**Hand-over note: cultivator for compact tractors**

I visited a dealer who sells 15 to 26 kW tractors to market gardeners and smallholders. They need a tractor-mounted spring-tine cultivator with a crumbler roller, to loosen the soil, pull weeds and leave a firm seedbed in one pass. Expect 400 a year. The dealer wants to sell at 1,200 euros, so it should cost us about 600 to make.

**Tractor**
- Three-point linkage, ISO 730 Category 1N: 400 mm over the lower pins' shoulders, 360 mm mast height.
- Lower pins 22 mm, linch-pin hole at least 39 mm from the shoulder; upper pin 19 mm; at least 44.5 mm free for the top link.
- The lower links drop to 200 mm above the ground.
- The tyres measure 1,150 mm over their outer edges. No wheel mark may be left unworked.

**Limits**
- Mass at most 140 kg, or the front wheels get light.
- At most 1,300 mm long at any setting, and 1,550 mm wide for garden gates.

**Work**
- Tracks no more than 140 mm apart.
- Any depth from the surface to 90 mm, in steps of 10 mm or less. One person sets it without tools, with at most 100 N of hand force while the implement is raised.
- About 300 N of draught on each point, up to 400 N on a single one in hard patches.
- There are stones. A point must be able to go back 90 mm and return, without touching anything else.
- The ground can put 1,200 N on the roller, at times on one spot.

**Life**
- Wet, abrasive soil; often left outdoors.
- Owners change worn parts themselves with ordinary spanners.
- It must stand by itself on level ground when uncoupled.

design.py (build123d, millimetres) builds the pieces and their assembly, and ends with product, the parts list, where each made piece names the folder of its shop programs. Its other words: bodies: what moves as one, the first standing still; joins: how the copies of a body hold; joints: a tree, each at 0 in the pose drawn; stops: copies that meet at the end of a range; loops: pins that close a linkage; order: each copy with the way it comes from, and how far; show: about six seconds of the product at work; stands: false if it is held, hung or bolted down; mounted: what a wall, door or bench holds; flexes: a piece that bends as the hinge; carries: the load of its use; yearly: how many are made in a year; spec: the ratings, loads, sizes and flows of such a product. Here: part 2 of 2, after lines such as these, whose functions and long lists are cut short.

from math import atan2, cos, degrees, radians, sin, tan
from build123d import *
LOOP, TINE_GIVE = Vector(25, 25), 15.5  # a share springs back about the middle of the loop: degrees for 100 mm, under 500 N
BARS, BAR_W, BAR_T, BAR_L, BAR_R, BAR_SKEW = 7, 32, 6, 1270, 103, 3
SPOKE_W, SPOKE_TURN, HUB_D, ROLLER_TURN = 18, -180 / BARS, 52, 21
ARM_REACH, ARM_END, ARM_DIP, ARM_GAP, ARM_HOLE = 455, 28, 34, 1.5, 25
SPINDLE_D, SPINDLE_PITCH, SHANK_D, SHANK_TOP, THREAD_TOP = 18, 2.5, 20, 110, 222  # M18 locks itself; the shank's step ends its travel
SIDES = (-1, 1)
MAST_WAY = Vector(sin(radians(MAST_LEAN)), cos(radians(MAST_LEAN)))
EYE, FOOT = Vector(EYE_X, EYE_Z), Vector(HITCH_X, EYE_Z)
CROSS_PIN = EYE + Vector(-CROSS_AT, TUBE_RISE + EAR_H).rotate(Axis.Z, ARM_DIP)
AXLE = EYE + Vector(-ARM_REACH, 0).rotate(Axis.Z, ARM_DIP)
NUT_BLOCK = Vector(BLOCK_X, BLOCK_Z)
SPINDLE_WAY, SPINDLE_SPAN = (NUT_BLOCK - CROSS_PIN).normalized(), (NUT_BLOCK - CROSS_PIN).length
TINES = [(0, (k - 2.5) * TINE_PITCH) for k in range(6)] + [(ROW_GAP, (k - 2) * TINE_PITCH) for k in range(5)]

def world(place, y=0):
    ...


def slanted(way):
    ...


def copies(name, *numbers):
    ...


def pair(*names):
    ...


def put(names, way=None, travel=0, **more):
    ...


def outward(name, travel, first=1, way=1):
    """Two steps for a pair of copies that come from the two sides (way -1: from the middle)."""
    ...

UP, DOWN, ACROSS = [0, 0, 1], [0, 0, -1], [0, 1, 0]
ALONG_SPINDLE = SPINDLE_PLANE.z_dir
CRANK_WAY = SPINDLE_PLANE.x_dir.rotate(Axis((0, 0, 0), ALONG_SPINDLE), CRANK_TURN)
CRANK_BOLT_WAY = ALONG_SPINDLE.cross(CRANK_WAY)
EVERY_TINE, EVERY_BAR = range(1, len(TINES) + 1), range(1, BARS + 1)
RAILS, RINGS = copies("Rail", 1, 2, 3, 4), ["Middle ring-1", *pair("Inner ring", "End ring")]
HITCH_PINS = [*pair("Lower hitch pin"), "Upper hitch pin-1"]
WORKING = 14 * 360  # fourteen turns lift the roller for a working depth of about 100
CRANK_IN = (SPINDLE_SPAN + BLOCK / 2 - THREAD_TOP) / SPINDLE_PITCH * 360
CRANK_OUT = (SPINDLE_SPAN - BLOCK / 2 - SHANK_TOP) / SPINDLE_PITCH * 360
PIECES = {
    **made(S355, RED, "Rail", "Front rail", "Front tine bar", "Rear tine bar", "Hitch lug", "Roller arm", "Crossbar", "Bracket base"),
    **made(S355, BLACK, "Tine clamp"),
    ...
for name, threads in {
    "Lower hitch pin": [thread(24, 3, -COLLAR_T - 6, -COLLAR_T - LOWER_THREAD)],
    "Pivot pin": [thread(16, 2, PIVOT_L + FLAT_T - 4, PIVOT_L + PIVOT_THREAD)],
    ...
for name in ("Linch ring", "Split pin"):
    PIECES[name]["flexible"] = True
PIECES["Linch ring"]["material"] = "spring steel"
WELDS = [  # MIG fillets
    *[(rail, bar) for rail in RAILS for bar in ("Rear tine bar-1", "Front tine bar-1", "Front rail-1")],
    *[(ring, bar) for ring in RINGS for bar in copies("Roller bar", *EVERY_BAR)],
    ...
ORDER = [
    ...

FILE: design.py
    {"group": "cage", "steps": [
        put(["Roller bar-1"]), put(RINGS, slanted(Vector(-1, 0).rotate(Axis.Z, ROLLER_TURN)), 40),
        *[put([f"Roller bar-{n}"], slanted(Vector(1, 0).rotate(Axis.Z, ROLLER_TURN + (n - 1) * 360 / BARS)), 40) for n in EVERY_BAR[1:]],
        *outward("Stub axle", 30)]},

    {"group": "crossbar", "steps": [
        put(["Crossbar-1"]), *outward("Crossbar flange", 20), put(pair("Crossbar ear"), slanted(Vector(0, 1).rotate(Axis.Z, ARM_DIP)), 40)]},
    *[{"group": f"arm {n}", "steps": [put([f"Roller arm-{n}"]), put([f"Bearing cup-{n}"], [0, -s, 0], 20), put([f"Bush-{n}"], [0, -s, 0], 50),
                                     put([f"Bush screw-{n}"], slanted(Vector(-1, 0).rotate(Axis.Z, ARM_DIP)), 20),
                                     put([f"Grease nipple-{n}"], [0, s, 0], 10)]}
      for n, s in zip((1, 2), SIDES)],
    {"group": "roller", "steps": [
        put(["@cage"]), put(["@arm 1"], [0, -1, 0], 60), put(["@arm 2"], ACROSS, 60), put(["@crossbar"], UP, 120),
        *[step for name, travel in (("Washer M12", 10), ("Bolt M12", 50)) for step in (
            put(copies(name, 1, 2), [0, -1, 0], travel), put(copies(name, 3, 4), ACROSS, travel))],
        put(copies("Lock nut M12", 1, 2), path=[[0, 25, 0], [-60, 0, 80]]), put(copies("Lock nut M12", 3, 4), path=[[0, -25, 0], [-60, 0, 80]])]},
    put(["@roller"], [-1, 0, 0], 300), *outward("Pivot pin", 65),
    *[put([f"Pivot nut-{n}"], path=[[0, -24 * s, 0], [0, 0, 50], [0, 120 * s, 0]]) for n, s in zip((1, 2), SIDES)],
    {"group": "bracket", "steps": [
        put(["Bracket base-1"]), put(["Bracket cheek-1"], UP, 20), put(["Bracket web-1"], ACROSS, 20), put(["Bracket cheek-2"], ACROSS, 60)]},
    put(["@bracket"], UP, 150), put(copies("Washer M12", 5, 6), UP, 20), put(pair("Bracket bolt"), UP, 55),
    put(copies("Lock nut M12", 5, 6), DOWN, 25), put(["Cross pin-1"], [0, -1, 0], 70),
    {"group": "crank", "steps": [put(["Crank boss-1"]), put(["Crank-1"], CRANK_WAY, 20), put(["Knob-1"], ALONG_SPINDLE, 20)]},
    {"group": "spindle", "steps": [
        put(["Spindle-1"]), put(["Nut block-1"], ALONG_SPINDLE, 130), put(["@crank"], ALONG_SPINDLE, 80), put(["Crank bolt-1"], CRANK_BOLT_WAY, 50),
        put(["Crank nut-1"], -CRANK_BOLT_WAY, 25)]},
    put(["@spindle"], ALONG_SPINDLE, 260), *outward("Notice plate", 40),
    *[{"group": f"block pivot {n}", "steps": [put([f"Block bolt-{n}"]), put([f"Jam nut-{n}"], [0, -s, 0], 35)]} for n, s in zip((1, 2), SIDES)],
    put(["@block pivot 1"], [0, -1, 0], 30), put(["@block pivot 2"], ACROSS, 30),
    put(["Slotted nut-1"], -ALONG_SPINDLE, 30), put(["Split pin-1"], in_place="opened"),
    put(["Upper hitch pin-1"], [0, -1, 0], 110),
    *[put([f"Linch pin-{n}", f"Linch ring-{n}"], way, 55) for n, way in enumerate((UP, UP, slanted(MAST_WAY)), 1)],
]

product = {
    "name": "Spring-tine cultivator with crumbler roller",
    "yearly": 400,
    "pieces": PIECES,
    "bodies": {
        "frame": ["Rear tine bar-1"],
        "arms": ["Crossbar-1", *pair("Roller arm", "Bearing cup", "Bush", "Bush screw", "Grease nipple", "Crossbar flange", "Crossbar ear"),
                 *[copy for name in ("Washer M12", "Bolt M12", "Lock nut M12") for copy in copies(name, 1, 2, 3, 4)]],
        "roller": [*RINGS, *copies("Roller bar", *EVERY_BAR), *pair("Stub axle")],
        "block": ["Nut block-1"],
        "spindle": ["Spindle-1", "Slotted nut-1", "Split pin-1", "Crank boss-1", "Crank bolt-1", "Crank nut-1", "Crank-1", "Knob-1"],
        "cross pin": ["Cross pin-1"],
        **{f"share {n}": [f"Share-{n}", f"Plough bolt-{n}", f"Share nut-{n}"] for n in EVERY_TINE},
    },
    "joins": [*[[a, b, "weld"] for a, b in WELDS],
              *[[f"Linch pin-{n}", pin, "rests"] for n, pin in enumerate(HITCH_PINS, 1)]],
    "joints": [
        # block, arms and cross pin swing only as far as the crank takes them, and have no range of their own
        {"name": "block", "type": "hinge", "on": "frame", "moves": "block", "at": world(NUT_BLOCK), "axis": ACROSS},
        {"name": "crank", "type": "screw", "on": "block", "moves": "spindle", "at": world(NUT_BLOCK), "axis": ALONG_SPINDLE,
         "pitch": SPINDLE_PITCH, "range": [CRANK_IN, CRANK_OUT]},
        {"name": "arms", "type": "hinge", "on": "frame", "moves": "arms", "at": world(EYE), "axis": ACROSS},
        {"name": "cross pin", "type": "hinge", "on": "arms", "moves": "cross pin", "at": world(CROSS_PIN), "axis": ACROSS},
        {"name": "roller", "type": "hinge", "on": "arms", "moves": "roller", "at": world(AXLE), "axis": ACROSS},
        *[{"name": f"tine {n}", "type": "hinge", "on": "frame", "moves": f"share {n}", "at": world(LOOP + Vector(x, 0), y), "axis": ACROSS,
           "range": [0, TINE_GIVE], "flexes": f"Spring tine-{n}"} for n, (x, y) in enumerate(TINES, 1)],
    ],
    "loops": [{"between": ["spindle", "cross pin"], "at": world(CROSS_PIN + SPINDLE_WAY * s * 8), "axis": ALONG_SPINDLE} for s in SIDES],
    "carries": [{"on": [f"Share-{n}"], "newtons": 300, "way": [-1, 0, 0]} for n in EVERY_TINE],  # draught, 3.3 kN in all
    "spec": {
        "size": [None, 1400, None], "grams": 122000,
        "loads": [{"on": "Share-1", "newtons": 400, "way": [-1, 0, 0]}, {"on": "Roller bar-6", "newtons": 1200, "way": UP},
                  {"joint": "crank", "newtons": 200}],
        "work": [{"drive": "crank", "by": "hand", "out": "arms", "travel": 30, "newtons": 440000}],
    },
    "stands": False,  # at work it hangs on the tractor; parked with the roller cranked down, it stands on its shares and roller
    "mounted": HITCH_PINS,  # on the tractor's three links
    "stops": [{"joint": "crank", "at": CRANK_IN, "between": ["Crank boss-1", "Nut block-1"]},
              {"joint": "crank", "at": CRANK_OUT, "between": ["Spindle-1", "Nut block-1"]}],
    "order": ORDER,
    "show": [{"move": {"crank": WORKING}, "seconds": 2.5},
             *[{"move": {"roller": 200 * k, **{f"tine {n}": 10 if (n + k) % 2 else 4 for n in EVERY_TINE}}, "seconds": 0.6, "steady": True} for k in range(1, 7)]],
}
